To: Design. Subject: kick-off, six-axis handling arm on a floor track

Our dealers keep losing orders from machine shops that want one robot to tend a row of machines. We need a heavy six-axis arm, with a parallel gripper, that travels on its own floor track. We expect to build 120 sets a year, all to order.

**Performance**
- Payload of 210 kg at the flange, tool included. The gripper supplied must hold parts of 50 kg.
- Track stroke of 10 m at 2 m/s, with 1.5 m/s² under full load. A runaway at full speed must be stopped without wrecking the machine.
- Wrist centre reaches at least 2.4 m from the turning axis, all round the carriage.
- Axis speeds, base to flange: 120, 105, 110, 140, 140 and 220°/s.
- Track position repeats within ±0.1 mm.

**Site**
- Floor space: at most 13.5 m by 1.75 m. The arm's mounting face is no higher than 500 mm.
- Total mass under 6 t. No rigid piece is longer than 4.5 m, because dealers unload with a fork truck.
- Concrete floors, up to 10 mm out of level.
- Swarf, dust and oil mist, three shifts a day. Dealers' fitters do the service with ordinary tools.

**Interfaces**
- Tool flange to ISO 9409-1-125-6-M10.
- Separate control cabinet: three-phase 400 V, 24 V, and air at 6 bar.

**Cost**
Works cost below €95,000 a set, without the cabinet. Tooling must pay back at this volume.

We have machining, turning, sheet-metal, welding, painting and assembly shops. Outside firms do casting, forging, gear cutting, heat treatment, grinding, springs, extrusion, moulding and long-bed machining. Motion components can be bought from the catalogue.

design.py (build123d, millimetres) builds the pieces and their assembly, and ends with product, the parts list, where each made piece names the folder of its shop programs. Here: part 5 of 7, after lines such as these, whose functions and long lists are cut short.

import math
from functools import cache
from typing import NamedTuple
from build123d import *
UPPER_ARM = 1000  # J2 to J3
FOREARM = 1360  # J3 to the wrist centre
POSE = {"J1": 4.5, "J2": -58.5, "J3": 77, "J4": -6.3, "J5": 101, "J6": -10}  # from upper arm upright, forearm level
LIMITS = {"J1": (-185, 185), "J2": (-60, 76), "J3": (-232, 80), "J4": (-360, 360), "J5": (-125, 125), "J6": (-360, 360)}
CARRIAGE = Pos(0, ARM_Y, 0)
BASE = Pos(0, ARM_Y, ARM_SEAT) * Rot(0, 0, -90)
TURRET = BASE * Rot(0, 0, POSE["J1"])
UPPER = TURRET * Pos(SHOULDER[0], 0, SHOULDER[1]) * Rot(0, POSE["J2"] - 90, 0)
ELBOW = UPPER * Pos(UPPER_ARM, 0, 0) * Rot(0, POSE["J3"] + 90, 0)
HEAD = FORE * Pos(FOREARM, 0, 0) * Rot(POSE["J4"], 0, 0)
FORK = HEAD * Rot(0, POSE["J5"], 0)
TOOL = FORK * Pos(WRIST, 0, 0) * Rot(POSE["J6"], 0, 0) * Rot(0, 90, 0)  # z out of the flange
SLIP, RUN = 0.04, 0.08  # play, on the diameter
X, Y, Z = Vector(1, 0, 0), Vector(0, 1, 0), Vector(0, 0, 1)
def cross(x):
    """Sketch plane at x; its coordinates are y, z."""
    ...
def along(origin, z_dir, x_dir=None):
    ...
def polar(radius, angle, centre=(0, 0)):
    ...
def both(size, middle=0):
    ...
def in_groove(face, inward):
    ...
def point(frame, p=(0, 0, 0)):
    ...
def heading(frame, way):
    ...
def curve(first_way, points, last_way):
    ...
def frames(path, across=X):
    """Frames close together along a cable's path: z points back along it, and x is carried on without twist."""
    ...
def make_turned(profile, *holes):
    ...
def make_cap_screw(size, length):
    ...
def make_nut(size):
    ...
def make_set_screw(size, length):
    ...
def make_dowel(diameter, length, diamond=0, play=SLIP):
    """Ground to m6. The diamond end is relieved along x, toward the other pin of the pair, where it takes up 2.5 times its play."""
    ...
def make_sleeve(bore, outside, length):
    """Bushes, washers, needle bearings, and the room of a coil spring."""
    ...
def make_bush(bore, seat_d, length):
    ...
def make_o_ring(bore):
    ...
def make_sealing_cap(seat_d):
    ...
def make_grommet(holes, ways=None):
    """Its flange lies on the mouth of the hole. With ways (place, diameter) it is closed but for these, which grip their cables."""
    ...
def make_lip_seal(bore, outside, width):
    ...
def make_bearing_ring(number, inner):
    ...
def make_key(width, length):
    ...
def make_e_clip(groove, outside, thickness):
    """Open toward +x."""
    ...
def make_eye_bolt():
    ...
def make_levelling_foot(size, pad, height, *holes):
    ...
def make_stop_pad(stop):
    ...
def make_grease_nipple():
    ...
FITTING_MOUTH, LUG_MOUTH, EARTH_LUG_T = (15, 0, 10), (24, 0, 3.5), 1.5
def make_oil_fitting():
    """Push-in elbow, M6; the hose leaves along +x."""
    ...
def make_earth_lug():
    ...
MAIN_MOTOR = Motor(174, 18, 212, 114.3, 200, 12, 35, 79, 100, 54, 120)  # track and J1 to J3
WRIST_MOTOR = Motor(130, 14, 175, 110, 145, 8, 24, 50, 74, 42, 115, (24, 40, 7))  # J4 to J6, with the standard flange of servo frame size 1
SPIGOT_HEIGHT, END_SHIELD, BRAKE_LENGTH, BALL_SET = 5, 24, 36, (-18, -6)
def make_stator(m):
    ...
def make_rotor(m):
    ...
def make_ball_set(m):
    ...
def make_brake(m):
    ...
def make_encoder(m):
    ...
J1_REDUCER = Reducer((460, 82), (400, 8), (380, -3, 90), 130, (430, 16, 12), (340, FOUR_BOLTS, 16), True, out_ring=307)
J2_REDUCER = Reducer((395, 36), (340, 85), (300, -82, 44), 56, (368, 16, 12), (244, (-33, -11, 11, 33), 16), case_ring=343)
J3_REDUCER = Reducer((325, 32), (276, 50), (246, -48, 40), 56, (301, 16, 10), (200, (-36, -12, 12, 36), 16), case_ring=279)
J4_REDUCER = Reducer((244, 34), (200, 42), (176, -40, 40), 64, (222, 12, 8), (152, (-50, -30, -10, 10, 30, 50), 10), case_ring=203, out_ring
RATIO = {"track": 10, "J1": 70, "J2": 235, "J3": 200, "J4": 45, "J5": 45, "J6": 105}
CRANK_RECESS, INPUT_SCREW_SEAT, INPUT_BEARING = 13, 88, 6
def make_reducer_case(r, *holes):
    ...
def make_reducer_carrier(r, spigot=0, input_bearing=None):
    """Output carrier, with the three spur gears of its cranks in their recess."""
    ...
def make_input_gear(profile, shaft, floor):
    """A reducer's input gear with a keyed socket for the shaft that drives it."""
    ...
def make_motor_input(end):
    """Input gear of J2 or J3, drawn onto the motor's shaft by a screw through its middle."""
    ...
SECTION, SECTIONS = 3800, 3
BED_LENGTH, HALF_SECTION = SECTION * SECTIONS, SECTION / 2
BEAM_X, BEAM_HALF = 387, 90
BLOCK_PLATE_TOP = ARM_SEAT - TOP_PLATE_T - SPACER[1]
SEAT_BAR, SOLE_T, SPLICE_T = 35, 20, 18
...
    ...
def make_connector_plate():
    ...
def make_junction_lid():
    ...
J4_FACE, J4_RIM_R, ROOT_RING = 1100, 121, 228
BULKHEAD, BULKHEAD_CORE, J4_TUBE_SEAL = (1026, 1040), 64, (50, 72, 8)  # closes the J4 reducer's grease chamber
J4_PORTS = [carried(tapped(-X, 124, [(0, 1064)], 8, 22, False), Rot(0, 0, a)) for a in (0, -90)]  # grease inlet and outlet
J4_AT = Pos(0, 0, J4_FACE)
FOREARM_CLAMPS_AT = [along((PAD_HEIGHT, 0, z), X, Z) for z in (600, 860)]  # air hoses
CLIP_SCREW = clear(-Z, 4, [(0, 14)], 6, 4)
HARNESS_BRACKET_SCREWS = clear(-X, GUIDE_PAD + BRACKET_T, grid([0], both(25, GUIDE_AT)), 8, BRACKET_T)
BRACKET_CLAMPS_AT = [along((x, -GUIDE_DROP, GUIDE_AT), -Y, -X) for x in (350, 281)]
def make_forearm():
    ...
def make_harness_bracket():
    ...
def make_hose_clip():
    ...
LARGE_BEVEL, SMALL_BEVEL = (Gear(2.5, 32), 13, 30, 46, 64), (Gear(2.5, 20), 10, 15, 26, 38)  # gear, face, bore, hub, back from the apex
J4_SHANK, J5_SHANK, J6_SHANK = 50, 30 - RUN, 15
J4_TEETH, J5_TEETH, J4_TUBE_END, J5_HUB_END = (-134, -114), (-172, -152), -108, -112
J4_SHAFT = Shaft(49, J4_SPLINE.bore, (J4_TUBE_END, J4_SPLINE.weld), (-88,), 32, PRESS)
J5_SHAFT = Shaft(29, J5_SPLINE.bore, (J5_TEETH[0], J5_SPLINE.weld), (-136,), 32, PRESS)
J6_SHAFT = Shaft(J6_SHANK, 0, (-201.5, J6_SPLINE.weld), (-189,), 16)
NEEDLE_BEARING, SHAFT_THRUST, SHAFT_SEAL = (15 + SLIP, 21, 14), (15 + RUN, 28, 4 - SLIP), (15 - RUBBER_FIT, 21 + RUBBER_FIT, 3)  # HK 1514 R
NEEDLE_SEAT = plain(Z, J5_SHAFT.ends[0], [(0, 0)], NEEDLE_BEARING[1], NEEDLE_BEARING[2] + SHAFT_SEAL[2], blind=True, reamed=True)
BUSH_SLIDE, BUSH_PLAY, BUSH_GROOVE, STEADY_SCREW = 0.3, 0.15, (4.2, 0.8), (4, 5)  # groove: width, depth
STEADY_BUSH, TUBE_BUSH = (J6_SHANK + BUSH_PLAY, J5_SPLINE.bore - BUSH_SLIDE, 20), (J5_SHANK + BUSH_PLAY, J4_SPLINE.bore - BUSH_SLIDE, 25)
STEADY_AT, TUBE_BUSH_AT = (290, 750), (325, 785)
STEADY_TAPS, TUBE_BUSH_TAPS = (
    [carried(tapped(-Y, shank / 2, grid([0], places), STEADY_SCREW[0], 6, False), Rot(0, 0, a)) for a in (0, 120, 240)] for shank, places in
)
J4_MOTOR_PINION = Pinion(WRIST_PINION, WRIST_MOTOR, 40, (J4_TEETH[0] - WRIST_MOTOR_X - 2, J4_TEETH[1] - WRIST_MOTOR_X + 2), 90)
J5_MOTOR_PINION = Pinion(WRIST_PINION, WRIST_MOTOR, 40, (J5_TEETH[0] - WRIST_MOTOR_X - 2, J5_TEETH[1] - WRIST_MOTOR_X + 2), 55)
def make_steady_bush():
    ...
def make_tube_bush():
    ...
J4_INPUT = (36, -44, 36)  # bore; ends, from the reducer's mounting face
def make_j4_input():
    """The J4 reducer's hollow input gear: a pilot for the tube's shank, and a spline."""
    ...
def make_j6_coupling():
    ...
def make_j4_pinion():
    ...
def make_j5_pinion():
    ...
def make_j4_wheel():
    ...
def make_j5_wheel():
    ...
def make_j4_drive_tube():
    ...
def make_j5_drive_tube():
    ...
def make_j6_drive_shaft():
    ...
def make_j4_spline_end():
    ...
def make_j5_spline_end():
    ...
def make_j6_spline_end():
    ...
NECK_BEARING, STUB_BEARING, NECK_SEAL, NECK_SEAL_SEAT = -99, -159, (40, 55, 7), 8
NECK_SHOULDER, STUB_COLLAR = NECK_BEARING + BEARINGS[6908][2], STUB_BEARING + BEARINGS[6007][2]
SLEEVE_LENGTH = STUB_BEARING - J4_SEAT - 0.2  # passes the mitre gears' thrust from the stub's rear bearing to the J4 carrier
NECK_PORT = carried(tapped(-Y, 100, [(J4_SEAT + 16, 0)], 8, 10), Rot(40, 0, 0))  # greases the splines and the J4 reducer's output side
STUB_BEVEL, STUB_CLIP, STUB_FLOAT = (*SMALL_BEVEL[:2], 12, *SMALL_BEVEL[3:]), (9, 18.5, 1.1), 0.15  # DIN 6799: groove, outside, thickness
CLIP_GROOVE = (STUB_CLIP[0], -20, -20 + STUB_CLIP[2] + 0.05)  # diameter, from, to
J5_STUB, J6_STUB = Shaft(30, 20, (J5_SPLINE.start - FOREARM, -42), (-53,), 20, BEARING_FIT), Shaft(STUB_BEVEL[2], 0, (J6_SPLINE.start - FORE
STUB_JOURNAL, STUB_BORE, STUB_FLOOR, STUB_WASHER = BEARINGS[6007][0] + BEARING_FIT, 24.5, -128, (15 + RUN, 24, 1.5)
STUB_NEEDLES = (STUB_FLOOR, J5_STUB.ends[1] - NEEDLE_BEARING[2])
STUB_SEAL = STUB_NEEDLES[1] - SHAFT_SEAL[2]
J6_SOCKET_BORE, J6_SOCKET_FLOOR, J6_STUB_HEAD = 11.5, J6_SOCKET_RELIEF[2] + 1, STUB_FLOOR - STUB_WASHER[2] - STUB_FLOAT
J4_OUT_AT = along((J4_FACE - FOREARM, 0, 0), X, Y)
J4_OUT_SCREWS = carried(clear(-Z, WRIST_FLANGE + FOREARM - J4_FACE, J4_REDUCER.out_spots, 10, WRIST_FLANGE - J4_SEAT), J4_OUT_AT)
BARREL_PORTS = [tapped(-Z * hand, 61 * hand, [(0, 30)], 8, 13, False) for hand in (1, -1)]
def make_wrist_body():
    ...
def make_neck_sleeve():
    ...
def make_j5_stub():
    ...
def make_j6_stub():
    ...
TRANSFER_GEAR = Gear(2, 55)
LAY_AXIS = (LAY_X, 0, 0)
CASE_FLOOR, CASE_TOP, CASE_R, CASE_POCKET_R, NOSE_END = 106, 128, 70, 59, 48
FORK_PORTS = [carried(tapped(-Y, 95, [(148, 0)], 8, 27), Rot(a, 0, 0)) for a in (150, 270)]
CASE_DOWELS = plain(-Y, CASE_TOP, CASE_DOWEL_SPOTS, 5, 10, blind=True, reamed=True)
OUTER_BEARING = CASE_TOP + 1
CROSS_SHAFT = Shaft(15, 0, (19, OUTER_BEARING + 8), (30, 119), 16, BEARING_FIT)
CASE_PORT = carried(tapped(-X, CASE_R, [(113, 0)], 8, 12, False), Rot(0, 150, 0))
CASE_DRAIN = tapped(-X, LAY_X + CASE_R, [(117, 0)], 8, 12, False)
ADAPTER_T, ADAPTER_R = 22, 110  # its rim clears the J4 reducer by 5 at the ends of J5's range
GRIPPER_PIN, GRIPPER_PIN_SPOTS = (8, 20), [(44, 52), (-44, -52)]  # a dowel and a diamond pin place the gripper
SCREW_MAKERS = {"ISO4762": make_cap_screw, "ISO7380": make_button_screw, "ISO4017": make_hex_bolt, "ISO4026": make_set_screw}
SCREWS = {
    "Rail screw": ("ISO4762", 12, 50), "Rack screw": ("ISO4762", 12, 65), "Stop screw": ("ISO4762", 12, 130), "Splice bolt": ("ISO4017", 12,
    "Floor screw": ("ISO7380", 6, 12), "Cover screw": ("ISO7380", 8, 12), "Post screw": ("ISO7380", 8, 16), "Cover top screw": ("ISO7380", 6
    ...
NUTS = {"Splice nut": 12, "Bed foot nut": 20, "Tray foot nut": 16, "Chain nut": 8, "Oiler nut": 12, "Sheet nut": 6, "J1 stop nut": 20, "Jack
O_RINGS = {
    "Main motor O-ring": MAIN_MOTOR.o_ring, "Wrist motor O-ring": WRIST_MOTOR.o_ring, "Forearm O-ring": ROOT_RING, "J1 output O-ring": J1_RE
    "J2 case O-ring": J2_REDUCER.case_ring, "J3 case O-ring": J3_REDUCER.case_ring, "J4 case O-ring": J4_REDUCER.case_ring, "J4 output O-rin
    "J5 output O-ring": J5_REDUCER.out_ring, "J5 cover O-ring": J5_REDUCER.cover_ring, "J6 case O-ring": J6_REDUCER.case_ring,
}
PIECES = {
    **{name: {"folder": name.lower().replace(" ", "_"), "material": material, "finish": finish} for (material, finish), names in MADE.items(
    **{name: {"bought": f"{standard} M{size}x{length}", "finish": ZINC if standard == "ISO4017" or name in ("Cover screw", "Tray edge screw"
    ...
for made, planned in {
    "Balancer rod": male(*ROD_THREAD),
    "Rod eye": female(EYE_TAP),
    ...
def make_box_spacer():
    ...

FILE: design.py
# ---------------------------------------------------------------- places of the turning parts, with their teeth in mesh
def meshed(wheel, pinion, angle):
    """The turn of a pinion that stands at this angle round its wheel."""
    return angle + 180 + (180 + angle * wheel.teeth) / pinion.teeth


FLIP = Rot(180, 0, 0)
GEARBOX_PLACE, DRIVE_PINION, OILING_PINION = CARRIAGE * GEARBOX_AT, in_mesh(DRIVE_GEAR, DRIVE_AT), in_mesh(FELT_GEAR, OILER_AT)
OILER_AXLE = CARRIAGE * Pos(*OILER_AT, MESH_Z)
LUBRICATOR_PLACE = CARRIAGE * Pos(*LUBRICATOR_AT)
MAIN_MOTORS = [GEARBOX_PLACE * TRACK_MOTOR_AT, TURRET * J1_MOTOR_AT, TURRET * J2_MOTOR_AT, ELBOW * J3_MOTOR_AT]
MAIN_MOTOR_BODIES, MAIN_ROTOR_BODIES = ["carriage", "turret", "turret", "elbow"], ["track rotor", "J1 rotor", "J2 rotor", "J3 rotor"]
J1_ROTOR = TURRET * along((*J1_MOTOR, J1_MOTOR_Z), -Z, polar(1, meshed(CENTRE_GEAR, J1_PINION, J1_MOTOR_ANGLE)))
WRIST_MOTORS = [ELBOW * at for at in WRIST_MOTORS_AT]
SHAFTS = ELBOW * ON_FOREARM
INNER_SHAFTS = SHAFTS * Rot(0, 0, POSE["J4"])
STUBS = INNER_SHAFTS * Pos(0, 0, FOREARM)
STEADY_SCREWS = [
    at for rows, frame, shank, bush in ((STEADY_TAPS, INNER_SHAFTS, J5_SHANK, STEADY_BUSH), (TUBE_BUSH_TAPS, SHAFTS, J4_SHANK, TUBE_BUSH))
    for taps in rows for at in taps.seats(frame, STEADY_SCREW[1] - BUSH_GROOVE[1] - (shank - bush[1]) / 2)
]
J4_ROTOR, J5_ROTOR = (
    ELBOW * along((WRIST_MOTOR_X, *spot), X, Y) * Rot(0, 0, turn + meshed(WHEEL, WRIST_PINION, angle - turn))
    for spot, angle, turn in zip(WRIST_MOTOR_SPOTS, WRIST_MOTOR_ANGLE.values(), (0, POSE["J4"]))
)
J6_ROTOR = INNER_SHAFTS * Pos(0, 0, WRIST_MOTOR_X)
BEVEL_PINIONS = HEAD * along((0, 0, 0), -X, Y)
J5_INPUT = HEAD * along((0, 0, 0), -Y, X) * Rot(0, 0, 180 / LARGE_BEVEL[0].teeth)
HALF_BEVEL_PITCH = 180 / SMALL_BEVEL[0].teeth
CROSS_TURN = HALF_BEVEL_PITCH - POSE["J5"]
LAY_TURN = meshed(TRANSFER_GEAR, TRANSFER_GEAR, 0) - CROSS_TURN
CROSS_SHAFTS = [FORK * along(at, Y, X) * Rot(0, 0, turn) for at, turn in (((0, 0, 0), CROSS_TURN), (LAY_AXIS, LAY_TURN))]
CROSS_BODIES = ["J6 cross shaft", "J6 lay shaft"]
CROSS_BEARINGS = [at * Pos(0, 0, z) for z in (NOSE_END, OUTER_BEARING) for at in CROSS_SHAFTS]
J6_INPUT = FORK * along(LAY_AXIS, X, Y) * Rot(0, 0, HALF_BEVEL_PITCH - LAY_TURN)
ROD_PLACE = BALANCER * Pos(0, 0, ROD_OUT)
ROD_EYE = ROD_PLACE * along((0, 0, 0), X, Y)
CRANK_PLACE = UPPER * along((0, CRANK_FACE, CRANK_R), Y)
COVERS = ELBOW * BOX
FINGERS, FINGER_BODIES = [TOOL, TOOL * Rot(0, 0, 180)], ["front jaw", "rear jaw"]
TRAY_STATIONS = [m * Pos(0, y, 0) for m in MIDDLES for y in STAY_Y]
TRAY_LUGS = [*TRAY_STATIONS, Pos(0, TRAY_TAIL, 0), Pos(sum(TRAY_X), TRAY_TAIL, 0) * Rot(0, 0, 180)]
TRAY_FEET = [(at * Pos(TRAY_FOOT_X, 0, 0), LUG_TOP) for at in TRAY_LUGS] + [(Pos(*GUSSET_FOOT), TRAY_Z[0] + LUG_T)]

COVER_SEATS = [at for beam in BEAMS for k, at in enumerate(COVER_HOLES.seats(beam)) if beam is not BEAMS[-1] or k not in CONDUIT_POSTS]
POSTS = [Pos(COVER_OUT, COVER_HOLES.seats(BEAMS[-1])[k].position.Y, 0) for k in CONDUIT_POSTS]
SWITCHES = [*(CARRIAGE * Pos(*spot, CAM_TOP + SWITCH_GAP) for spot in SWITCH_SPOTS), along((COVER_OUT - 1, STATION_Y, CONDUIT_Z - STATION_DROP), X)]
RACK_PINS = [holes.seats(at, -RACK_PIN[1])[0] for holes, places in ((RACK_PIN_HOLE, RACKS_AT), (END_RACK_PIN_HOLE, END_RACKS_AT)) for at in places]
SPLICE_PINS = {hand: [along((hand * (BEAM_X + SPLICE_PIN_HOLE.mouths[0].X), y - SPLICE_PIN[1] / 2, TUBE_Z), Y, X) for y in SPLICE_Y] for hand in (-1, 1)}
REAR_CAP_PLACE = BALANCER * Pos(0, 0, CAN_Z[0])
SPRINGS_AT = {name: ROD_PLACE * Pos(0, 0, z - ROD_REACH) for name, z in SPRING_SEATS.items()}
HARNESS_CLAMPS = [TURRET * TURRET_CLAMP_AT, *(UPPER * at for at in ARM_CLAMPS_AT), *(SHAFTS * at for at in BRACKET_CLAMPS_AT)]
CLAMP_BODIES = ["turret", "upper arm", "upper arm", "elbow", "elbow"]
HOSE_CLIPS = [SHAFTS * at for at in FOREARM_CLAMPS_AT]
HARNESS_END = COVERS * along((BOX_FRONT + CONNECTOR_PLATE_T, *HARNESS_SPOT), X, Y)
# The harness's way, in bends of three diameters or more: over the turret, off the upper arm onto J3's axis, round to the bracket, and under the forearm to its fitting.
HARNESS_R, J3_LOOP_R, ARM_HARNESS_Y = 128, 150, ARM_CLAMPS_AT[1].position.Y + CLAMP_AXIS
BRACKET_WAYS = [point(ON_FOREARM * at, (x, 0, CLAMP_AXIS)) for at, x in zip(BRACKET_CLAMPS_AT, both(11))]
OVER_TURRET = FilletPolyline((*J1_WAYS["harness"][0], TURRET_HUB + GLAND_TOP), (*J1_WAYS["harness"][0], 665), *(point(TURRET_CLAMP_AT, (x, 0, CLAMP_AXIS)) for x in (-70, 140)), (380, 450, 540), (290, 420, 730), radius=HARNESS_R)
OFF_ARM = FilletPolyline(point(ARM_CLAMPS_AT[1], CLAMP_AXIS * Z), (UPPER_ARM, ARM_HARNESS_Y, 0), (UPPER_ARM, ARM_HARNESS_Y + J3_LOOP_R + 1, 0), radius=J3_LOOP_R)
J3_LOOP_Y = ARM_HARNESS_Y + 2 * J3_LOOP_R + 2
J3_LOOP = FilletPolyline((0, (OFF_ARM @ 1).Y, 0), (0, J3_LOOP_Y, 0), (BRACKET_WAYS[0].X, J3_LOOP_Y, BRACKET_WAYS[0].Z), BRACKET_WAYS[1], radius=J3_LOOP_R)
UNDER_FOREARM = curve(-Y, [BRACKET_WAYS[1], (387, 173, 102), (331, 122, 131), (213, 61, 120), (155, -21, 44), point(ELBOW.inverse() * HARNESS_END, (ENTRY_MOUTH, 0, ENTRY_AXIS))], -Y)
HARNESS_TIES = [ELBOW * along(UNDER_FOREARM @ t, UNDER_FOREARM % t) for t in (0.62, 0.7)]
OIL_FITTINGS = [*(CARRIAGE * along(p, Z, Y if p.Y < SPACER_HALF else -Y) for p in BLOCK_PORTS.mouths), OILER_AXLE * along(AXLE_PORT.mouths[0], Z, -X)]
EARTHS = [frame * along(h.mouths[0], -h.way, lead) for frame, h, lead in ((LEFT_BEAMS[0], BED_EARTH, Y), (CARRIAGE, CARRIAGE_EARTH, -Y), (BASE, BASE_EARTH, -X), (COVERS, BOX_EARTH, X), (Pos(), INLET_EARTH, X))]
EARTH_BODIES = ["bed", "carriage", "carriage", "elbow", "bed"]
BASE_PINS = [BASE * along(p - TOP_PLATE_DOWELS.depth * Z, Z, Y) for p in BASE_DOWELS.mouths]
PLATE_PINS = [ELBOW * along(p + ELBOW_DOWELS.depth * X, -X, Y) for p in ELBOW_DOWELS.mouths]
CASE_PINS = [FORK * along(p - CASE_DOWELS.depth * Y, Y, Z) for p in CASE_DOWELS.mouths]
GRIPPER_PINS = [TOOL * along((*spot, ADAPTER_T - GRIPPER_PIN[1] / 2), Z, spot) for spot in GRIPPER_PIN_SPOTS]
WIDE_WASHER = (6.4, 18, 1.6)  # ISO 7093 M6
COPIES = {}


def put(name, body, piece, *places):
    """Copies of a piece, noted with the body (or one each) that carries them."""
    COPIES[name] = list(zip([body] * len(places) if isinstance(body, str) else body, places, strict=True))
    return [place * piece for place in places]


def screws(name, body, *seats):
    standard, size, length = SCREWS[name]
    bodies = body if isinstance(body, str) else [b for b, group in zip(body, seats, strict=True) for _ in group]
    return put(name, bodies, SCREW_MAKERS[standard](size, length), *(at for group in seats for at in group))


def nuts(name, body, *places):
    return put(name, body, make_nut(NUTS[name]), *places)


def o_rings(name, body, *places):
    return put(name, body, make_o_ring(O_RINGS[name]), *places)


def copies(name, *numbers):
    return [f"{name}-{k}" for k in numbers or range(1, len(COPIES[name]) + 1)]


def hinge(name, on, moves, frame, axis=Z):
    limits = {"range": [end - POSE[name] for end in LIMITS[name]]} if name in LIMITS else {}
    return {"name": name, "type": "hinge", "on": on, "moves": moves, "at": point(frame), "axis": heading(frame, axis), **limits}


def couple(follows, drive, ratio, follower, driver, **more):
    return {"follows": follows, "drive": drive, "ratio": ratio, "between": [follower, driver], **more}


def reduced(follows, axis, hand=1):
    return couple(follows, axis, hand * RATIO[axis], f"{axis} reducer input-1", f"{axis} reducer carrier-1", unit=True)


def drive(joint, motor, number, rated, peak, speed, **more):
    return {"joint": joint, "by": [f"{motor} motor {part}-{number}" for part in ("stator", "rotor")], "rated": rated, "peak": peak, "speed": speed, "brake": True, **more}


def via(body, frame, *stations):
    """Points of a cable's way on one body, each with the way that the cable runs there."""
    return [[body, point(frame, p), heading(frame, Vector(way).normalized())] for p, way in stations]


def laid(body, frame, path):
    """The points of a drawn path, but for its first."""
    return [station for edge in path.edges() for at in frames(edge)[1:] for station in via(body, frame * at, (Vector(), -Z))]


def cable(diameter, *stretches, finish="black rubber"):
    return {"d": diameter, "finish": finish, "through": [station for stretch in stretches for station in stretch]}


def fit(name, *numbers, way=Z, travel=150):
    """Steps that bring copies in from a way of their own frame, one for each direction."""
    steps = {}
    for copy in copies(name, *numbers):
        place = COPIES[name][int(copy.rpartition("-")[2]) - 1][1]
        steps.setdefault(tuple(round(v, 6) + 0 for v in heading(place, way)), []).append(copy)
    return [{"put": names, "from": direction, "travel": travel} for direction, names in steps.items()]


def one_by_one(name, *numbers, **how):
    return [step for k in numbers or range(1, len(COPIES[name]) + 1) for step in fit(name, k, **how)]


def bring(names, frame, *moves):
    """A step for a bought unit or a group; the moves lead from its place outward."""
    return [{"put": names, "path": [heading(frame, move) for move in moves]}]


def first(*names):
    return [{"put": list(names)}]


def group(name, *steps):
    return [{"group": name, "steps": [step for some in steps for step in some]}]


def rings(bearing, *numbers):
    return [copy for which in ("inner", "outer") for copy in copies(f"{bearing} {which} ring", *numbers)]


def reducer(axis):
    return [f"{axis} reducer {part}-1" for part in ("case", "carrier", "input")]


def motor(kind, number):
    parts = (f"{kind} motor {part}" for part in ("stator", "rotor", "ball set", "brake", "encoder", "seal"))
    return first(*(f"{part}-{number}" for part in parts if part in PIECES)) + fit(f"{kind} motor O-ring", number)


def earth(number):
    return fit("Earth lug", number, travel=30) + fit("Earth screw", number, travel=30)


def on_section(name, number):
    """The numbers of the copies that stand on one section of the bed."""
    return [k + 1 for k, (_, place) in enumerate(COPIES[name]) if place.position.Y // SECTION == number - 1]


def tray_of(name):
    """The number of the tray that each copy belongs to."""
    return [math.ceil((place.position.Y - TRAY_START) / TRAY_LENGTH) for _, place in COPIES[name]]


def on_tray(name, number):
    return [k + 1 for k, tray in enumerate(tray_of(name)) if tray == number]


def share(number, each):
    """The numbers of the copies that belong to the first, second, ... of several like places."""
    return range(each * (number - 1) + 1, each * number + 1)


if __name__ == "__main__":
    assembly = Compound(children=[
        *put("Sole plate", "bed", make_sole_plate(), *BEAMS),  # Sole plate
        *put("Beam tube", "bed", make_beam_tube(), *BEAMS),  # Beam tube
        *put("Seat plate", "bed", make_seat_plate(), *BEAMS),  # Seat plate
        *put("Front seat pad", "bed", make_seat_pad(-1), *BEAMS),  # Front seat pad
        *put("Rear seat pad", "bed", make_seat_pad(1), *BEAMS),  # Rear seat pad
        *put("Splice plate", "bed", make_splice_plate(), *(b * Pos(0, y, 0) for b in BEAMS for y in (-HALF_SECTION, TUBE_HALF))),  # Splice plate
        *put("Cover strip", "bed", make_cover_strip(), *BEAMS),  # Cover strip
        *put("Cross member", "bed", make_cross_member(), *(m * Pos(0, y, 0) for m in MIDDLES for y in CROSS_Y)),  # Cross member
        *put("Tray gusset", "bed", make_tray_gusset(), Pos()),  # Tray gusset
        *put("Buffer lug", "bed", make_buffer_lug(), *BUFFERS_AT),  # Buffer lug
        *put("Jack lug", "bed", make_jack_lug(), *JACKS_AT),  # Jack lug
        *put("Floor plate", "bed", make_floor_plate(), *JACKS_AT),  # Floor plate
        *put("Jack stud", "bed", make_jack_stud(), *(at * Pos(0, 0, JACK_STUD[1] + 1) for at in JACKS_AT)),  # Jack stud
        *nuts("Jack nut", "bed", *(JACK_HOLE.seats(at, -JACK_LUG_T)[0] * FLIP for at in JACKS_AT), *(JACK_HOLE.seats(at)[0] for at in JACKS_AT)),  # Jack nut
        *put("Bed foot", "bed", make_levelling_foot(*BED_FOOT), *BED_FEET_AT),  # Bed foot
        *nuts("Bed foot nut", "bed", *(at * Pos(0, 0, SOLE_Z) * FLIP for at in BED_FEET_AT)),  # Bed foot nut
        *put("Splice dowel", "bed", make_dowel(*SPLICE_PIN), *SPLICE_PINS[1]),  # Splice dowel
        *put("Splice diamond pin", "bed", make_dowel(*SPLICE_PIN, SPLICE_PIN[1] / 2, RUN), *SPLICE_PINS[-1]),  # Splice diamond pin
        *screws("Splice bolt", "bed", *(SPLICE_BOLTS.seats(b * Pos(0, TUBE_HALF, 0)) for b in LEFT_BEAMS[1:] + RIGHT_BEAMS[:-1])),  # Splice bolt
        *nuts("Splice nut", "bed", *(at * FLIP for b in LEFT_BEAMS[1:] + RIGHT_BEAMS[:-1] for at in SPLICE_BOLTS.seats(b * Pos(0, HALF_SECTION + SPLICE_T, 0)))),  # Splice nut
        *put("Floor sheet", "bed", make_floor_sheet(), *MIDDLES),  # Floor sheet
        *screws("Floor screw", "bed", *map(FLOOR_HOLES.seats, MIDDLES)),  # Floor screw
        *put("Guide rail", "bed", make_guide_rail(SECTION, RAIL_HOLES), *RAILS_AT),  # Guide rail
        *put("End rail", "bed", make_guide_rail(HALF_SECTION, END_RAIL_HOLES), *END_RAILS_AT),  # End rail
        *screws("Rail screw", "bed", *map(RAIL_HOLES.seats, RAILS_AT), *map(END_RAIL_HOLES.seats, END_RAILS_AT)),  # Rail screw
        *put("Rack", "bed", make_rack(RACK_LENGTH, RACK_HOLES, RACK_PIN_HOLE), *RACKS_AT),  # Rack
        *put("End rack", "bed", make_rack(END_RACK_LENGTH, END_RACK_HOLES, END_RACK_PIN_HOLE), *END_RACKS_AT),  # End rack
        *put("Rack dowel", "bed", make_dowel(*RACK_PIN), *RACK_PINS),  # Rack dowel
        *screws("Rack screw", "bed", *map(RACK_HOLES.seats, RACKS_AT), *map(END_RACK_HOLES.seats, END_RACKS_AT)),  # Rack screw
        *put("Trip cam", "bed", make_trip_cam(), *(Pos(0, y, 0) for y in CAMS_Y)),  # Trip cam
        *screws("Cam screw", "bed", CAM_SCREWS.seats()),  # Cam screw
        *put("Stop block", "bed", make_stop_block(), *STOPS_AT),  # Stop block
        *screws("Stop screw", "bed", *map(STOP_BOLTS.seats, STOPS_AT)),  # Stop screw
        *put("Buffer", "bed", make_turned(BUFFER_PROFILE), *BUFFERS_AT),  # Buffer
        *put("Rail cover", "bed", make_rail_cover(), *BEAMS),  # Rail cover
        *screws("Cover screw", "bed", COVER_SEATS),  # Cover screw
        *put("Sight plug", "bed", make_grommet(SIGHT_HOLES, ()), *(at for beam in BEAMS for at in SIGHT_HOLES.seats(beam))),  # Sight plug
        *put("End plate", "bed", make_end_plate(), *ENDS),  # End plate
        *screws("End screw", "bed", *map(END_SCREWS.seats, ENDS)),  # End screw
        *screws("End bolt", "bed", *map(END_BOLTS.seats, ENDS)),  # End bolt
        *put("End guard", "bed", make_end_guard(), ENDS[1]),  # End guard
        *screws("Cover top screw", "bed", GUARD_HOLES.seats(ENDS[0], -SHEET_T), GUARD_HOLES.seats(ENDS[1])),  # Cover top screw
        *put("Chain tray", "bed", make_chain_tray(), *TRAYS_AT),  # Chain tray
        *put("Tray edge", "bed", make_tray_edge(), *TRAY_EDGES_AT),  # Tray edge
        *screws("Tray edge screw", "bed", *map(TRAY_EDGE_TAPS.seats, TRAY_EDGES_AT)),  # Tray edge screw
        *put("Tray lug", "bed", make_tray_lug(), *TRAY_LUGS),  # Tray lug
        *put("Tray stay", "bed", make_tray_stay(), *TRAY_STATIONS),  # Tray stay
        *screws("Stay bolt", "bed", *map(STAY_HOLE.seats, TRAY_STATIONS)),  # Stay bolt
        *put("Tray foot", "bed", make_levelling_foot(*TRAY_FOOT, TRAY_FOOT_HOLE), *(at for at, _ in TRAY_FEET)),  # Tray foot
        *nuts("Tray foot nut", "bed", *(at * Pos(0, 0, top - LUG_T) * FLIP for at, top in TRAY_FEET), *(at * Pos(0, 0, top) for at, top in TRAY_FEET)),  # Tray foot nut
        *put("Cable chain", "bed", make_cable_chain(), Pos(CHAIN_X, 0, 0)),  # Cable chain
        *put("Inlet plate", "bed", make_inlet_plate(), Pos()),  # Inlet plate
        *put("Inlet box", "bed", make_inlet_box(), Pos()),  # Inlet box
        *put("Gland plate", "bed", make_gland_plate(), Pos()),  # Gland plate
        *put("Gland frame", "bed", make_gland_frame(), GLAND_FRAME_AT),  # Gland frame
        *screws("Gland frame screw", "bed", GLAND_FRAME_SCREWS.seats(GLAND_FRAME_AT)),  # Gland frame screw
        *put("Inlet gasket", "bed", make_inlet_gasket(), Pos()),  # Inlet gasket
        *put("Inlet lid", "bed", make_inlet_lid(), Pos()),  # Inlet lid
        *screws("Inlet lid screw", "bed", INLET_LID_SCREWS.seats()),  # Inlet lid screw
        *put("Supply connector", "bed", make_panel_socket(POWER_CONNECTOR), CONNECTOR_AT),  # Supply connector
        *put("Air coupling", "bed", make_turned(AIR_COUPLING), *AIR_PORT.seats()),  # Air coupling
        *screws("Connector screw", ["bed", "carriage"], *map(POWER_CONNECTOR.holes.seats, (CONNECTOR_AT, BASE * POWER_AT))),  # Connector screw
        *put("Chain sleeve", ["bed"] * 2 + ["carriage"] * 2, make_sleeve(*CHAIN_SLEEVE), *(at for h in CHAIN_HOLES for at in h.seats(Pos(CHAIN_X, 0, 0), -CHAIN_FOOT))),  # Chain sleeve
        *put("Chain washer", ["bed", "carriage"], make_chain_washer(), *CHAIN_WASHERS_AT),  # Chain washer
        *screws("Chain screw", ["bed", "carriage"], *map(CHAIN_WASHER_HOLES.seats, CHAIN_WASHERS_AT)),  # Chain screw
        *nuts("Chain nut", ["bed"] * 2 + ["carriage"] * 2, *(at * FLIP for h, t in zip(CHAIN_HOLES, (SHEET_T, BRACKET_T)) for at in h.seats(Pos(CHAIN_X, 0, 0), -CHAIN_FOOT - t))),  # Chain nut
        *put("Switch conduit", "bed", make_switch_conduit(), along((CONDUIT_X, CONDUIT_Y[0], CONDUIT_Z), Y)),  # Switch conduit
        *put("Conduit cap", "bed", make_turned(CONDUIT_CAP), *(along((CONDUIT_X, y, CONDUIT_Z), way) for y, way in zip(CONDUIT_Y, (-Y, Y)))),  # Conduit cap
        *put("Conduit hoop", "bed", make_conduit_hoop(), Pos(CONDUIT_X, 0, CONDUIT_Z)),  # Conduit hoop
        *put("Conduit post", "bed", make_conduit_post(), *POSTS),  # Conduit post
        *screws("Post screw", "bed", *map(POST_HOLE.seats, POSTS)),  # Post screw
        *put("Switch plate", "bed", make_switch_plate(), Pos(COVER_OUT, STATION_Y, CONDUIT_Z)),  # Switch plate
        *put("Limit switch", ["carriage", "carriage", "bed"], make_turned(SWITCH_PROFILE), *SWITCHES),  # Limit switch
        *put("Switch nut", ["carriage", "carriage", "bed"], make_nut(18), *(CARRIAGE * Pos(*spot, BLOCK_PLATE_TOP) for spot in SWITCH_SPOTS), SWITCHES[2] * Pos(0, 0, LUG_T + 1)),  # Switch nut
        *put("Guide block", "carriage", make_guide_block(), *(CARRIAGE * at for at in BLOCKS_AT)),  # Guide block
        *put("Block plate", "carriage", make_block_plate(), CARRIAGE),  # Block plate
        *screws("Block screw", "carriage", BLOCK_SCREWS.seats(CARRIAGE)),  # Block screw
        *put("Striker bar", "carriage", make_striker_bar(), CARRIAGE),  # Striker bar
        *screws("Striker screw", "carriage", STRIKER_SCREWS.seats(CARRIAGE)),  # Striker screw
        *put("Rack brush", "carriage", make_rack_brush(), *(CARRIAGE * at for at in BRUSHES_AT)),  # Rack brush
        *screws("Brush screw", "carriage", *(BRUSH_SCREWS.seats(CARRIAGE * at) for at in BRUSHES_AT)),  # Brush screw
        *put("Spacer bar", "carriage", make_spacer_bar(), *(CARRIAGE * Pos(x, 0, BLOCK_PLATE_TOP) for x in both(SPACER_X))),  # Spacer bar
        *put("Carriage plate", "carriage", make_carriage_plate(), CARRIAGE),  # Carriage plate
        *screws("Carriage screw", "carriage", TOP_PLATE_SCREWS.seats(CARRIAGE)),  # Carriage screw
        *put("Drive plate", "carriage", make_drive_plate(), CARRIAGE * DRIVE_PLATE_AT),  # Drive plate
        *screws("Drive plate screw", "carriage", DRIVE_PLATE_SCREWS.seats(CARRIAGE * DRIVE_PLATE_AT)),  # Drive plate screw
        *put("Gearbox case", "carriage", make_gearbox_case(), GEARBOX_PLACE),  # Gearbox case
        *put("Gearbox output", "drive pinion", make_gearbox_output(), DRIVE_PINION),  # Gearbox output
        *put("Gearbox input", "track rotor", make_input_gear(GEARBOX_INPUT, MAIN_MOTOR.shaft, MAIN_MOTOR.reach), MAIN_MOTORS[0]),  # Gearbox input
        *screws("Gearbox screw", "carriage", GEARBOX_SCREWS.seats(GEARBOX_PLACE)),  # Gearbox screw
        *put("Drive pinion", "drive pinion", make_drive_pinion(), DRIVE_PINION),  # Drive pinion
        *put("Pinion washer", "drive pinion", make_pinion_washer(), DRIVE_PINION * Pos(0, 0, -PINION_FACE / 2)),  # Pinion washer
        *screws("Pinion screw", "drive pinion", [DRIVE_PINION * Pos(0, 0, -PINION_FACE / 2 - 8) * FLIP]),  # Pinion screw
        *put("Oiler arm", "carriage", make_oiler_arm(), CARRIAGE * OILER_ARM_AT),  # Oiler arm
        *put("Oiler axle", "carriage", make_oiler_axle(), OILER_AXLE),  # Oiler axle
        *nuts("Oiler nut", "carriage", CARRIAGE * OILER_ARM_AT * Pos(0, 0, OILER_ARM_T)),  # Oiler nut
        *put("Oiling pinion", "oiling pinion", make_helical_pinion(FELT_GEAR, FELT_FACE, 12), OILING_PINION),  # Oiling pinion
        *put("Oiler washer", "carriage", make_sleeve(*WIDE_WASHER), OILER_AXLE * Pos(0, 0, AXLE_END) * FLIP),  # Oiler washer
        *screws("Oiler screw", "carriage", [OILER_AXLE * Pos(0, 0, AXLE_END - WIDE_WASHER[2]) * FLIP]),  # Oiler screw
        *put("Lubricator bracket", "carriage", make_lubricator_bracket(), CARRIAGE),  # Lubricator bracket
        *put("Lubricator pump", "carriage", make_lubricator_pump(), LUBRICATOR_PLACE),  # Lubricator pump
        *put("Lubricator reservoir", "carriage", make_turned(RESERVOIR), LUBRICATOR_PLACE * Pos(*PUMP_AXIS)),  # Lubricator reservoir
        *put("Lubricator lid", "carriage", make_turned(RESERVOIR_LID), LUBRICATOR_PLACE * Pos(*PUMP_AXIS)),  # Lubricator lid
        *put("Chain bracket", "carriage", make_chain_bracket(), CARRIAGE),  # Chain bracket

        *screws("Bracket screw", ["carriage"] * 4 + ["elbow"], OILER_ARM_SCREWS.seats(CARRIAGE * OILER_ARM_AT), *(h.seats(CARRIAGE) for h in (CHAIN_BRACKET_SCREWS, LUBE_FOOT_SCREWS, LUBE_SCREWS)), HARNESS_BRACKET_SCREWS.seats(SHAFTS)),  # Bracket screw
        *put("Cable tie", "carriage", make_cable_tie(), *(CARRIAGE * Pos(x, CHAIN_BRACKET_Y, BRIDGE_Z) for x in TIE_X)),  # Cable tie
        *put("Metering block", "carriage", make_manifold(METERING_BLOCK), CARRIAGE * METERING_BLOCK.at),  # Metering block
        *put("Sensor box", "carriage", make_manifold(SENSOR_BOX), CARRIAGE * SENSOR_BOX.at),  # Sensor box
        *put("Gripper valve", "carriage", make_manifold(VALVE), CARRIAGE * VALVE.at),  # Gripper valve
        *screws("Manifold screw", "carriage", *(m.holes.seats(CARRIAGE * m.at) for m in MANIFOLDS)),  # Manifold screw
        *put("Oil fitting", "carriage", make_oil_fitting(), *OIL_FITTINGS),  # Oil fitting
        *put("Earth lug", EARTH_BODIES, make_earth_lug(), *EARTHS),  # Earth lug
        *screws("Earth screw", EARTH_BODIES, *([at * Pos(0, 0, EARTH_LUG_T)] for at in EARTHS)),  # Earth screw
        *put("Arm base", "carriage", make_arm_base(), BASE),  # Arm base
        *screws("Base bolt", "carriage", BASE_BOLTS.seats(BASE)),  # Base bolt
        *put("Base dowel", "carriage", make_dowel(16, 40), BASE_PINS[0]),  # Base dowel
        *put("Base diamond pin", "carriage", make_dowel(16, 40, 20, RUN), BASE_PINS[1]),  # Base diamond pin
        *put("Eye bolt", "carriage", make_eye_bolt(), *(BASE * Pos(p) * Rot(0, 0, a) for p, a in zip(EYE_HOLES.mouths, EYE_TURNS))),  # Eye bolt
        *nuts("J1 stop nut", "carriage", *STOP_BOSS_TAP.seats(BASE)),  # J1 stop nut
        *screws("J1 stop bolt", "carriage", STOP_BOSS_TAP.seats(BASE, 24)),  # J1 stop bolt
        *screws("Cone screw", "carriage", CONE_TAP.seats(BASE)),  # Cone screw
        *put("Base clamp", "carriage", make_base_clamp(), BASE * BASE_CLAMP_AT),  # Base clamp
        *screws("Base clamp screw", "carriage", BASE_CLAMP_SCREWS.seats(BASE)),  # Base clamp screw
        *put("Connector panel", "carriage", make_connector_panel(), BASE),  # Connector panel
        *screws("Panel screw", "carriage", PANEL_SCREWS.seats(BASE)),  # Panel screw
        *put("Panel grommet", "carriage", make_grommet(PANEL_WAYS), PANEL_WAYS.seats(BASE)[0]),  # Panel grommet
        *put("Power socket", "carriage", make_panel_socket(POWER_CONNECTOR), BASE * POWER_AT),  # Power socket
        *put("Power plug", "carriage", make_panel_plug(POWER_CONNECTOR), BASE * POWER_AT),  # Power plug
        *put("Panel socket", "carriage", make_panel_socket(SIGNAL_CONNECTOR), BASE * SIGNAL_AT),  # Panel socket
        *put("Panel plug", "carriage", make_panel_plug(SIGNAL_CONNECTOR), BASE * SIGNAL_AT),  # Panel plug
        *put("Battery box", "carriage", make_battery_box(), BASE * BATTERY_AT),  # Battery box
        *screws("Socket screw", "carriage", SIGNAL_CONNECTOR.holes.seats(BASE * SIGNAL_AT), BATTERY_SCREWS.seats(BASE * BATTERY_AT)),  # Socket screw
        *put("Main motor stator", MAIN_MOTOR_BODIES, make_stator(MAIN_MOTOR), *MAIN_MOTORS),  # Main motor stator
        *put("Main motor rotor", MAIN_ROTOR_BODIES, make_rotor(MAIN_MOTOR), MAIN_MOTORS[0], J1_ROTOR, *MAIN_MOTORS[2:]),  # Main motor rotor
        *put("Main motor ball set", MAIN_MOTOR_BODIES, make_ball_set(MAIN_MOTOR), *MAIN_MOTORS),  # Main motor ball set
        *put("Main motor brake", MAIN_MOTOR_BODIES, make_brake(MAIN_MOTOR), *MAIN_MOTORS),  # Main motor brake
        *put("Main motor encoder", MAIN_MOTOR_BODIES, make_encoder(MAIN_MOTOR), *MAIN_MOTORS),  # Main motor encoder
        *o_rings("Main motor O-ring", MAIN_MOTOR_BODIES, *(at * in_groove(0, -1) for at in MAIN_MOTORS)),  # Main motor O-ring
        *screws("Main motor screw", MAIN_MOTOR_BODIES, *map(MAIN_MOTOR.holes.seats, MAIN_MOTORS)),  # Main motor screw
        *put("J1 reducer case", "carriage", make_reducer_case(J1_REDUCER, *J1_CASE_TAPS), BASE * J1_AT),  # J1 reducer case
        *put("J1 reducer carrier", "turret", make_reducer_carrier(J1_REDUCER), TURRET * J1_OUT_AT),  # J1 reducer carrier
        *put("J1 reducer input", "J1 centre gear", make_turned(J1_INPUT, J1_INPUT_TAPS), TURRET * J1_AT),  # J1 reducer input
        *o_rings("J1 output O-ring", "turret", TURRET * in_groove(J1_FACE, -1)),  # J1 output O-ring
        *screws("J1 case screw", "carriage", J1_CASE_SCREWS.seats(BASE)),  # J1 case screw
        *screws("J1 output screw", "turret", J1_REDUCER.out_holes.seats(TURRET * J1_OUT_AT)),  # J1 output screw
        *put("Drain pipe", "carriage", make_turned(DRAIN_PIPE), *J1_CASE_TAPS[1].seats(BASE * J1_AT)),  # Drain pipe
        *put("J1 centre gear", "J1 centre gear", make_j1_centre_gear(), TURRET * Pos(0, 0, J1_TEETH[0])),  # J1 centre gear
        *screws("Centre gear screw", "J1 centre gear", CENTRE_GEAR_SCREWS.seats(TURRET * Pos(0, 0, J1_TEETH[0]))),  # Centre gear screw
        *put("Centre bearing inner ring", "J1 centre gear", make_bearing_ring(6820, True), TURRET * Pos(0, 0, J1_CHAMBER_TOP)),  # Centre bearing inner ring
        *put("Centre bearing outer ring", "turret", make_bearing_ring(6820, False), TURRET * Pos(0, 0, J1_CHAMBER_TOP)),  # Centre bearing outer ring
        *put("J1 pinion", "J1 rotor", make_j1_pinion(), J1_ROTOR),  # J1 pinion
        *put("Turret", "turret", make_turret(), TURRET),  # Turret
        *put("Cable tube", "turret", make_cable_tube(), TURRET * Pos(0, 0, TURRET_HUB)),  # Cable tube
        *put("Cable gland", ["turret", "carriage"], make_cable_gland(), TURRET * Pos(0, 0, TURRET_HUB), BASE * BASE_GLAND_AT),  # Cable gland
        *put("Fork pocket", "turret", make_fork_pocket(), *(TURRET * at for at in POCKETS_AT)),  # Fork pocket
        *screws("Pocket screw", "turret", *(POCKET_SCREWS.seats(TURRET * at) for at in POCKETS_AT)),  # Pocket screw
        *put("Stop pad", "turret", make_stop_pad(J2_STOP), *(h.seats(TURRET)[0] for h in J2_PAD_TAPS)),  # Stop pad
        *put("J3 stop pad", "elbow", make_stop_pad(J3_STOP), *(h.seats(ELBOW)[0] for h in J3_PAD_TAPS)),  # J3 stop pad
        *put("J2 reducer case", "turret", make_reducer_case(J2_REDUCER, J2_REDUCER.case_holes), TURRET * J2_AT),  # J2 reducer case
        *put("J2 reducer carrier", "upper arm", make_reducer_carrier(J2_REDUCER), UPPER * J2_OUT_AT),  # J2 reducer carrier
        *put("J2 reducer input", "J2 rotor", make_motor_input(100), MAIN_MOTORS[2]),  # J2 reducer input
        *put("Input seal", ["turret", "elbow"], make_lip_seal(*INPUT_SEAL), *(at * Pos(0, 0, 12) for at in MAIN_MOTORS[2:])),  # Input seal
        *put("Large sealing cap", "upper arm", make_sealing_cap(J2_REDUCER.input_d), *(UPPER * at * Pos(0, 0, r.carrier[2]) for at, r in ((J2_OUT_AT, J2_REDUCER), (J3_OUT_AT, J3_REDUCER)))),  # Large sealing cap
        *o_rings("J2 case O-ring", "turret", TURRET * J2_AT * in_groove(0, 1)),  # J2 case O-ring
        *screws("J2 case screw", "turret", J2_REDUCER.case_holes.seats(TURRET * J2_AT)),  # J2 case screw
        *screws("J2 output screw", "upper arm", J2_OUT_SCREWS.seats(UPPER)),  # J2 output screw
        *put("Upper arm", "upper arm", make_upper_arm(), UPPER),  # Upper arm
        *put("Harness bracket", "elbow", make_harness_bracket(), SHAFTS),  # Harness bracket
        *put("Harness tie", "elbow", make_sleeve(HARNESS_D, HARNESS_D + 3, 5), *HARNESS_TIES),  # Harness tie
        *put("Harness clamp", CLAMP_BODIES, make_harness_clamp(), *HARNESS_CLAMPS),  # Harness clamp
        *put("Hose clip", "elbow", make_hose_clip(), *HOSE_CLIPS),  # Hose clip
        *screws("Clamp screw", [*CLAMP_BODIES, "elbow", "elbow"], *map(CLAMP_SCREWS.seats, HARNESS_CLAMPS), *map(CLIP_SCREW.seats, HOSE_CLIPS)),  # Clamp screw
        *put("Balancer can", "balancer can", make_balancer_can(), BALANCER),  # Balancer can
        *put("Balancer front cap", "balancer can", make_balancer_front_cap(), BALANCER * Pos(0, 0, CAN_Z[1])),  # Balancer front cap
        *put("Balancer rear cap", "balancer can", make_balancer_rear_cap(), REAR_CAP_PLACE),  # Balancer rear cap
        *screws("Jack plug", "balancer can", JACK_PORT.seats(REAR_CAP_PLACE)),  # Jack plug
        *screws("Can screw", "balancer can", *(h.seats(BALANCER) for h in CAN_SCREWS)),  # Can screw
        *put("Trunnion boss", "balancer can", make_trunnion_boss(), *(BALANCER * along(X * hand * BOSS_START, X * hand) for hand in (-1, 1))),  # Trunnion boss
        *put("Trunnion bush", "balancer can", make_bush(*TRUNNION_BUSH), *(BALANCER * along(X * hand * (BOSS_START + BOSS_LENGTH - TRUNNION_BUSH[2]), X * hand) for hand in (-1, 1))),  # Trunnion bush
        *put("Trunnion pin", "turret", make_trunnion_pin(), *(TURRET * at for at in TRUNNIONS_AT)),  # Trunnion pin
        *screws("Trunnion screw", "turret", *(TRUNNION_SCREWS.seats(TURRET * at) for at in TRUNNIONS_AT)),  # Trunnion screw
        *put("Rod bush", "balancer can", make_bush(*ROD_BUSH), BALANCER * Pos(0, 0, CAN_Z[1] + CAP_FLOOR)),  # Rod bush
        *put("Outer spring", "balancer can", make_outer_spring(), SPRINGS_AT["Outer spring"]),  # Outer spring
        *put("Middle spring", "balancer can", make_middle_spring(), SPRINGS_AT["Middle spring"]),  # Middle spring
        *put("Inner spring", "balancer can", make_inner_spring(), SPRINGS_AT["Inner spring"]),  # Inner spring
        *put("Balancer rod", "balancer rod", make_balancer_rod(), ROD_PLACE),  # Balancer rod
        *put("Balancer piston", "balancer rod", make_balancer_piston(), ROD_PLACE * Pos(0, 0, -ROD_REACH)),  # Balancer piston
        *put("Rod eye", "balancer rod", make_rod_eye(), ROD_EYE),  # Rod eye
        *put("Eye bush", "balancer rod", make_bush(*EYE_BUSH), ROD_EYE * Pos(0, 0, -EYE_BUSH[2] / 2)),  # Eye bush
        *put("Eye pin", "balancer rod", make_dowel(EYE_PIN_D, EYE_BUSH[2]), *EYE_PIN_HOLE.seats(ROD_EYE, -EYE_BUSH[2])),  # Eye pin
        *put("Crank pin", "upper arm", make_crank_pin(), CRANK_PLACE),  # Crank pin
        *screws("Crank screw", "upper arm", [CRANK_PLACE * Pos(0, 0, CRANK_JOURNAL + 8)]),  # Crank screw
        *put("J3 reducer case", "elbow", make_reducer_case(J3_REDUCER, J3_REDUCER.case_holes), ELBOW * J3_AT),  # J3 reducer case
        *put("J3 reducer carrier", "upper arm", make_reducer_carrier(J3_REDUCER), UPPER * J3_OUT_AT),  # J3 reducer carrier
        *put("J3 reducer input", "J3 rotor", make_motor_input(265), MAIN_MOTORS[3]),  # J3 reducer input
        *screws("Input gear screw", MAIN_ROTOR_BODIES[2:], *([at * Pos(0, 0, INPUT_SCREW_SEAT)] for at in MAIN_MOTORS[2:])),  # Input gear screw
        *o_rings("J3 case O-ring", "elbow", ELBOW * J3_AT * in_groove(0, 1)),  # J3 case O-ring
        *screws("J3 case screw", "elbow", J3_REDUCER.case_holes.seats(ELBOW * J3_AT)),  # J3 case screw
        *screws("J3 output screw", "upper arm", J3_OUT_SCREWS.seats(UPPER)),  # J3 output screw
        *put("Elbow housing", "elbow", make_elbow_housing(), ELBOW),  # Elbow housing
        *put("Grease nipple", ["turret"] * 2 + ["elbow"] * 3 + ["wrist"], make_grease_nipple(), *J1_PORT.seats(TURRET), J2_PORTS.seats(TURRET)[0], *ELBOW_PORTS[0].seats(ELBOW), *J4_PORTS[0].seats(SHAFTS), *NECK_PORT.seats(HEAD)),  # Grease nipple
        *screws("Port plug", ["turret", "elbow"] + ["wrist"] * 2 + ["fork"] * 3 + ["turret"], J2_PORTS.seats(TURRET)[1:], J4_PORTS[1].seats(SHAFTS), *(h.seats(HEAD, -1) for h in BARREL_PORTS), *(h.seats(FORK, -1) for h in (*FORK_PORTS, CASE_DRAIN)), J1_OUTLET.seats(TURRET, -1)),  # Port plug
        *put("Filler plug", "fork", make_cap_screw(8, 8), *CASE_PORT.seats(FORK)),  # Filler plug
        *screws("Wall plug", "elbow", WALL_TIES.seats(ELBOW, -1)),  # Wall plug
        *screws("Corner screw", "elbow", CORNER_TAPS.seats(ELBOW)),  # Corner screw
        *put("Drain plug", "elbow", make_set_screw(6, 10), *J3_DRAINS.seats(ELBOW, -3)),  # Drain plug
        *put("Motor plate", "elbow", make_motor_plate(), ELBOW),  # Motor plate
        *put("Plate O-ring", "elbow", make_plate_o_ring(), ELBOW * cross(0).location * in_groove(GEARBOX_X[0], -1)),  # Plate O-ring
        *put("Plate dowel", "elbow", make_dowel(8, 30), PLATE_PINS[0]),  # Plate dowel
        *put("Plate diamond pin", "elbow", make_dowel(8, 30, 14), PLATE_PINS[1]),  # Plate diamond pin
        *put("Oil plug", "elbow", make_cap_screw(12, 12), *OIL_PORTS.seats(ELBOW), *SUMP_DRAIN.seats(ELBOW)),  # Oil plug
        *screws("Motor plate screw", "elbow", MOTOR_PLATE_SCREWS.seats(ELBOW)),  # Motor plate screw
        *put("Wrist motor stator", "elbow", make_stator(WRIST_MOTOR), *WRIST_MOTORS),  # Wrist motor stator
        *put("Wrist motor rotor", ["J4 rotor", "J5 rotor", "J6 shaft"], make_rotor(WRIST_MOTOR), J4_ROTOR, J5_ROTOR, J6_ROTOR),  # Wrist motor rotor
        *put("Wrist motor ball set", ["elbow", "J5 ball set", "J6 ball set"], make_ball_set(WRIST_MOTOR), *WRIST_MOTORS),  # Wrist motor ball set
        *put("Wrist motor brake", "elbow", make_brake(WRIST_MOTOR), *WRIST_MOTORS),  # Wrist motor brake
        *put("Wrist motor encoder", "elbow", make_encoder(WRIST_MOTOR), *WRIST_MOTORS),  # Wrist motor encoder
        *put("Wrist motor seal", "elbow", make_lip_seal(*WRIST_MOTOR.seal), *(at * Pos(0, 0, SPIGOT_HEIGHT - WRIST_MOTOR.seal[2]) for at in WRIST_MOTORS)),  # Wrist motor seal
        *o_rings("Wrist motor O-ring", "elbow", *(at * in_groove(0, -1) for at in WRIST_MOTORS)),  # Wrist motor O-ring
        *screws("Wrist motor screw", "elbow", *map(WRIST_MOTOR.holes.seats, WRIST_MOTORS)),  # Wrist motor screw
        *put("J4 pinion", "J4 rotor", make_j4_pinion(), J4_ROTOR),  # J4 pinion
        *put("J5 pinion", "J5 rotor", make_j5_pinion(), J5_ROTOR),  # J5 pinion
        *screws("Short shaft screw", ["J1 rotor", "J5 rotor"], [J1_ROTOR * Pos(0, 0, J1_MOTOR_PINION.head_seat)], [J5_ROTOR * Pos(0, 0, J5_MOTOR_PINION.head_seat)]),  # Short shaft screw
        *screws("Long shaft screw", "J4 rotor", [J4_ROTOR * Pos(0, 0, J4_MOTOR_PINION.head_seat)]),  # Long shaft screw
        *put("J4 wheel", "J4 tube", make_j4_wheel(), SHAFTS),  # J4 wheel
        *put("J5 wheel", "J5 tube", make_j5_wheel(), INNER_SHAFTS),  # J5 wheel
        *put("J6 coupling", "J6 shaft", make_j6_coupling(), J6_ROTOR),  # J6 coupling
        *put("J4 drive tube", "J4 tube", make_j4_drive_tube(), SHAFTS),  # J4 drive tube
        *put("J5 drive tube", "J5 tube", make_j5_drive_tube(), INNER_SHAFTS),  # J5 drive tube
        *put("J6 drive shaft", "J6 shaft", make_j6_drive_shaft(), INNER_SHAFTS),  # J6 drive shaft
        *put("J4 spline end", "J4 tube", make_j4_spline_end(), SHAFTS),  # J4 spline end
        *put("J5 spline end", "J5 tube", make_j5_spline_end(), INNER_SHAFTS),  # J5 spline end
        *put("J6 spline end", "J6 shaft", make_j6_spline_end(), INNER_SHAFTS),  # J6 spline end
        *put("J5 stub", "J5 tube", make_j5_stub(), STUBS),  # J5 stub
        *put("J6 stub", "J6 shaft", make_j6_stub(), STUBS),  # J6 stub
        *put("Tube key", ["J4 tube", "J5 tube"], make_key(8, J4_SHAFT.key_length), *J4_SHAFT.keys_at(SHAFTS), *J5_SHAFT.keys_at(INNER_SHAFTS)),  # Tube key
        *put("Stub key", "J5 tube", make_key(8, J5_STUB.key_length), *J5_STUB.keys_at(STUBS)),  # Stub key
        *put("Mitre key", "J6 shaft", make_key(4, J6_STUB.key_length), *J6_STUB.keys_at(STUBS)),  # Mitre key
        *put("Stub clip", "J6 shaft", make_e_clip(*STUB_CLIP), STUBS * Pos(0, 0, CLIP_GROOVE[1]) * Rot(0, 0, 180)),  # Stub clip
        *put("Shaft key", ["J6 shaft", *(b for b in CROSS_BODIES for _ in CROSS_SHAFT.keys)], make_key(5, J6_SHAFT.key_length), *J6_SHAFT.keys_at(INNER_SHAFTS), *(key for at in CROSS_SHAFTS for key in CROSS_SHAFT.keys_at(at))),  # Shaft key
        *put("J4 tube bearing inner ring", "J4 tube", make_bearing_ring(6912, True), SHAFTS * Pos(0, 0, J4_BEARING)),  # J4 tube bearing inner ring
        *put("J4 tube bearing outer ring", "elbow", make_bearing_ring(6912, False), SHAFTS * Pos(0, 0, J4_BEARING)),  # J4 tube bearing outer ring
        *put("Retainer washer", "elbow", make_sleeve(*WIDE_WASHER), *RETAINER_TAPS.seats(ELBOW)),  # Retainer washer
        *screws("Retainer screw", "elbow", RETAINER_TAPS.seats(ELBOW, WIDE_WASHER[2])),  # Retainer screw
        *put("J5 tube bearing inner ring", "J5 tube", make_bearing_ring(6908, True), SHAFTS * Pos(0, 0, J4_TEETH[0])),  # J5 tube bearing inner ring
        *put("J5 tube bearing outer ring", "J4 tube", make_bearing_ring(6908, False), SHAFTS * Pos(0, 0, J4_TEETH[0])),  # J5 tube bearing outer ring
        *put("J4 hub seal", "elbow", make_lip_seal(*J4_HUB_SEAL), SHAFTS * Pos(0, 0, J4_SEAL_FLOOR + J4_HUB_SEAL[2]) * FLIP),  # J4 hub seal
        *put("J5 hub seal", "J4 tube", make_lip_seal(*J5_HUB_SEAL), SHAFTS * Pos(0, 0, J4_TEETH[1]) * FLIP),  # J5 hub seal
        *put("J4 tube seal", "elbow", make_lip_seal(*J4_TUBE_SEAL), SHAFTS * Pos(0, 0, BULKHEAD[1] - J4_TUBE_SEAL[2])),  # J4 tube seal
        *put("Neck seal", "wrist", make_lip_seal(*NECK_SEAL), STUBS * Pos(0, 0, NECK_SHOULDER + 1)),  # Neck seal
        *put("Shaft seal", "J5 tube", make_sleeve(*SHAFT_SEAL), SHAFTS * Pos(0, 0, J5_SHAFT.ends[0] + NEEDLE_BEARING[2]), STUBS * Pos(0, 0, STUB_SEAL)),  # Shaft seal
        *put("Needle bearing", "J5 tube", make_bush(*NEEDLE_BEARING), SHAFTS * Pos(0, 0, J5_SHAFT.ends[0]), *(STUBS * Pos(0, 0, z) for z in STUB_NEEDLES)),  # Needle bearing
        *put("Shaft thrust bearing", "J6 shaft", make_sleeve(*SHAFT_THRUST), *NEEDLE_SEAT.seats(SHAFTS, SLIP), STUBS * Pos(0, 0, J5_STUB.ends[1] + SLIP)),  # Shaft thrust bearing
        *put("Stub washer", "J6 shaft", make_sleeve(*STUB_WASHER), STUBS * Pos(0, 0, J6_STUB_HEAD)),  # Stub washer
        *put("Steady bush", "J5 tube", make_steady_bush(), *(SHAFTS * Pos(0, 0, z - STEADY_BUSH[2] / 2) for z in STEADY_AT)),  # Steady bush
        *put("Tube bush", "J4 tube", make_tube_bush(), *(SHAFTS * Pos(0, 0, z - TUBE_BUSH[2] / 2) for z in TUBE_BUSH_AT)),  # Tube bush

        *put("Steady screw", ["J5 tube"] * 6 + ["J4 tube"] * 6, make_set_screw(*STEADY_SCREW), *STEADY_SCREWS),  # Steady screw
        *put("Motor cover", "elbow", make_motor_cover(), COVERS),  # Motor cover
        *put("Motor cover end", "elbow", make_motor_cover_end(), COVERS * Pos(0, 0, COVER_BOTTOM - BOX_WALL)),  # Motor cover end
        *put("Motor cover top", "elbow", make_motor_cover_top(), COVERS * Pos(0, 0, BOX_SEAM - BOX_WALL)),  # Motor cover top
        *put("Connector plate", "elbow", make_connector_plate(), COVERS),  # Connector plate
        *put("Round socket", "elbow", make_turned(ROUND_SOCKET), *PLATE_SOCKET_HOLES.seats(COVERS)),  # Round socket
        *put("Harness elbow", "elbow", make_harness_elbow(), HARNESS_END),  # Harness elbow
        *put("Harness nut", "elbow", make_nut(50), HARNESS_END * Pos(0, 0, -CONNECTOR_PLATE_T) * FLIP),  # Harness nut
        *put("Harness band", "elbow", make_sleeve(ENTRY_SPIGOT, ENTRY_SPIGOT + 2, BAND_W), HARNESS_END * along((ENTRY_MOUTH - BAND_W - 3, 0, ENTRY_AXIS), X)),  # Harness band
        *put("Spare cap", "elbow", make_grommet(SPARE_WAY, ()), *SPARE_WAY.seats(COVERS)),  # Spare cap
        *put("Socket nut", "elbow", make_nut(32), *(at * FLIP for at in PLATE_SOCKET_HOLES.seats(COVERS, -CONNECTOR_PLATE_T))),  # Socket nut
        *put("Cover grommet", "elbow", make_grommet(COVER_TOP_WAY), *COVER_TOP_WAY.seats(COVERS, BOX_SEAM - BOX_WALL)),  # Cover grommet
        *put("Blanking plug", "elbow", make_turned(BLANKING_PLUG), *COVER_WAY.seats(COVERS, COVER_BOTTOM - 2 * BOX_WALL)),  # Blanking plug
        *put("Junction box", "elbow", make_junction_box(), COVERS),  # Junction box
        *put("Box grommet", "elbow", make_grommet(BOX_WAYS, MOTOR_LEADS), *(COVERS * along(p, -X, Y) for p in BOX_WAYS.mouths)),  # Box grommet
        *put("Junction lid", "elbow", make_junction_lid(), COVERS),  # Junction lid
        *put("Box spacer", "elbow", make_box_spacer(), *JUNCTION_BOX_HOLES.seats(COVERS)),  # Box spacer
        *put("Box hatch", "elbow", make_box_hatch(), COVERS),  # Box hatch
        *screws("Sheet screw", "elbow", PLATE_SCREWS.seats(COVERS), HATCH_SCREWS.seats(COVERS)),  # Sheet screw
        *nuts("Sheet nut", "elbow", *(at * FLIP for holes in (PLATE_SCREWS, HATCH_SCREWS) for at in behind(holes).seats(COVERS, -BOX_WALL))),  # Sheet nut
        *screws("Blanking screw", "elbow", *(holes.seats(COVERS) for holes in (*MOTOR_COVER_TAPS, BOX_TAPS))),  # Blanking screw
        *screws("Box screw", "elbow", *(holes.seats(COVERS) for holes in (MOTOR_COVER_SCREWS, COVER_FLANGE_SCREWS, LID_SCREWS))),  # Box screw
        *put("Forearm", "elbow", make_forearm(), SHAFTS),  # Forearm
        *o_rings("Forearm O-ring", "elbow", SHAFTS * in_groove(0, 1)),  # Forearm O-ring
        *put("Forearm washer", "elbow", make_sleeve(*ROOT_WASHER), *ROOT_SCREWS.seats(SHAFTS)),  # Forearm washer
        *screws("Forearm screw", "elbow", ROOT_SCREWS.seats(SHAFTS, ROOT_WASHER[2])),  # Forearm screw
        *put("J4 reducer case", "elbow", make_reducer_case(J4_REDUCER, J4_REDUCER.case_holes), SHAFTS * J4_AT),  # J4 reducer case
        *put("J4 reducer carrier", "wrist", make_reducer_carrier(J4_REDUCER, 0, J4_INPUT[2]), HEAD * J4_OUT_AT),  # J4 reducer carrier
        *put("J4 reducer input", "J4 tube", make_j4_input(), SHAFTS * J4_AT),  # J4 reducer input
        *o_rings("J4 case O-ring", "elbow", SHAFTS * in_groove(J4_FACE, 1)),  # J4 case O-ring
        *o_rings("J4 output O-ring", "wrist", HEAD * J4_OUT_AT * in_groove(J4_REDUCER.carrier[2], -1)),  # J4 output O-ring
        *screws("J4 case screw", "elbow", J4_REDUCER.case_holes.seats(SHAFTS * J4_AT)),  # J4 case screw
        *screws("J4 output screw", "wrist", J4_OUT_SCREWS.seats(HEAD)),  # J4 output screw
        *put("Wrist body", "wrist", make_wrist_body(), HEAD),  # Wrist body
        *put("Neck bearing inner ring", "J5 tube", make_bearing_ring(6908, True), STUBS * Pos(0, 0, NECK_BEARING)),  # Neck bearing inner ring
        *put("Neck bearing outer ring", "wrist", make_bearing_ring(6908, False), STUBS * Pos(0, 0, NECK_BEARING)),  # Neck bearing outer ring
        *put("Stub bearing inner ring", "J5 tube", make_bearing_ring(6007, True), STUBS * Pos(0, 0, STUB_BEARING)),  # Stub bearing inner ring
        *put("Stub bearing outer ring", "wrist", make_bearing_ring(6007, False), STUBS * Pos(0, 0, STUB_BEARING)),  # Stub bearing outer ring
        *put("Neck sleeve", "wrist", make_neck_sleeve(), HEAD * along((STUB_BEARING - SLEEVE_LENGTH, 0, 0), X)),  # Neck sleeve
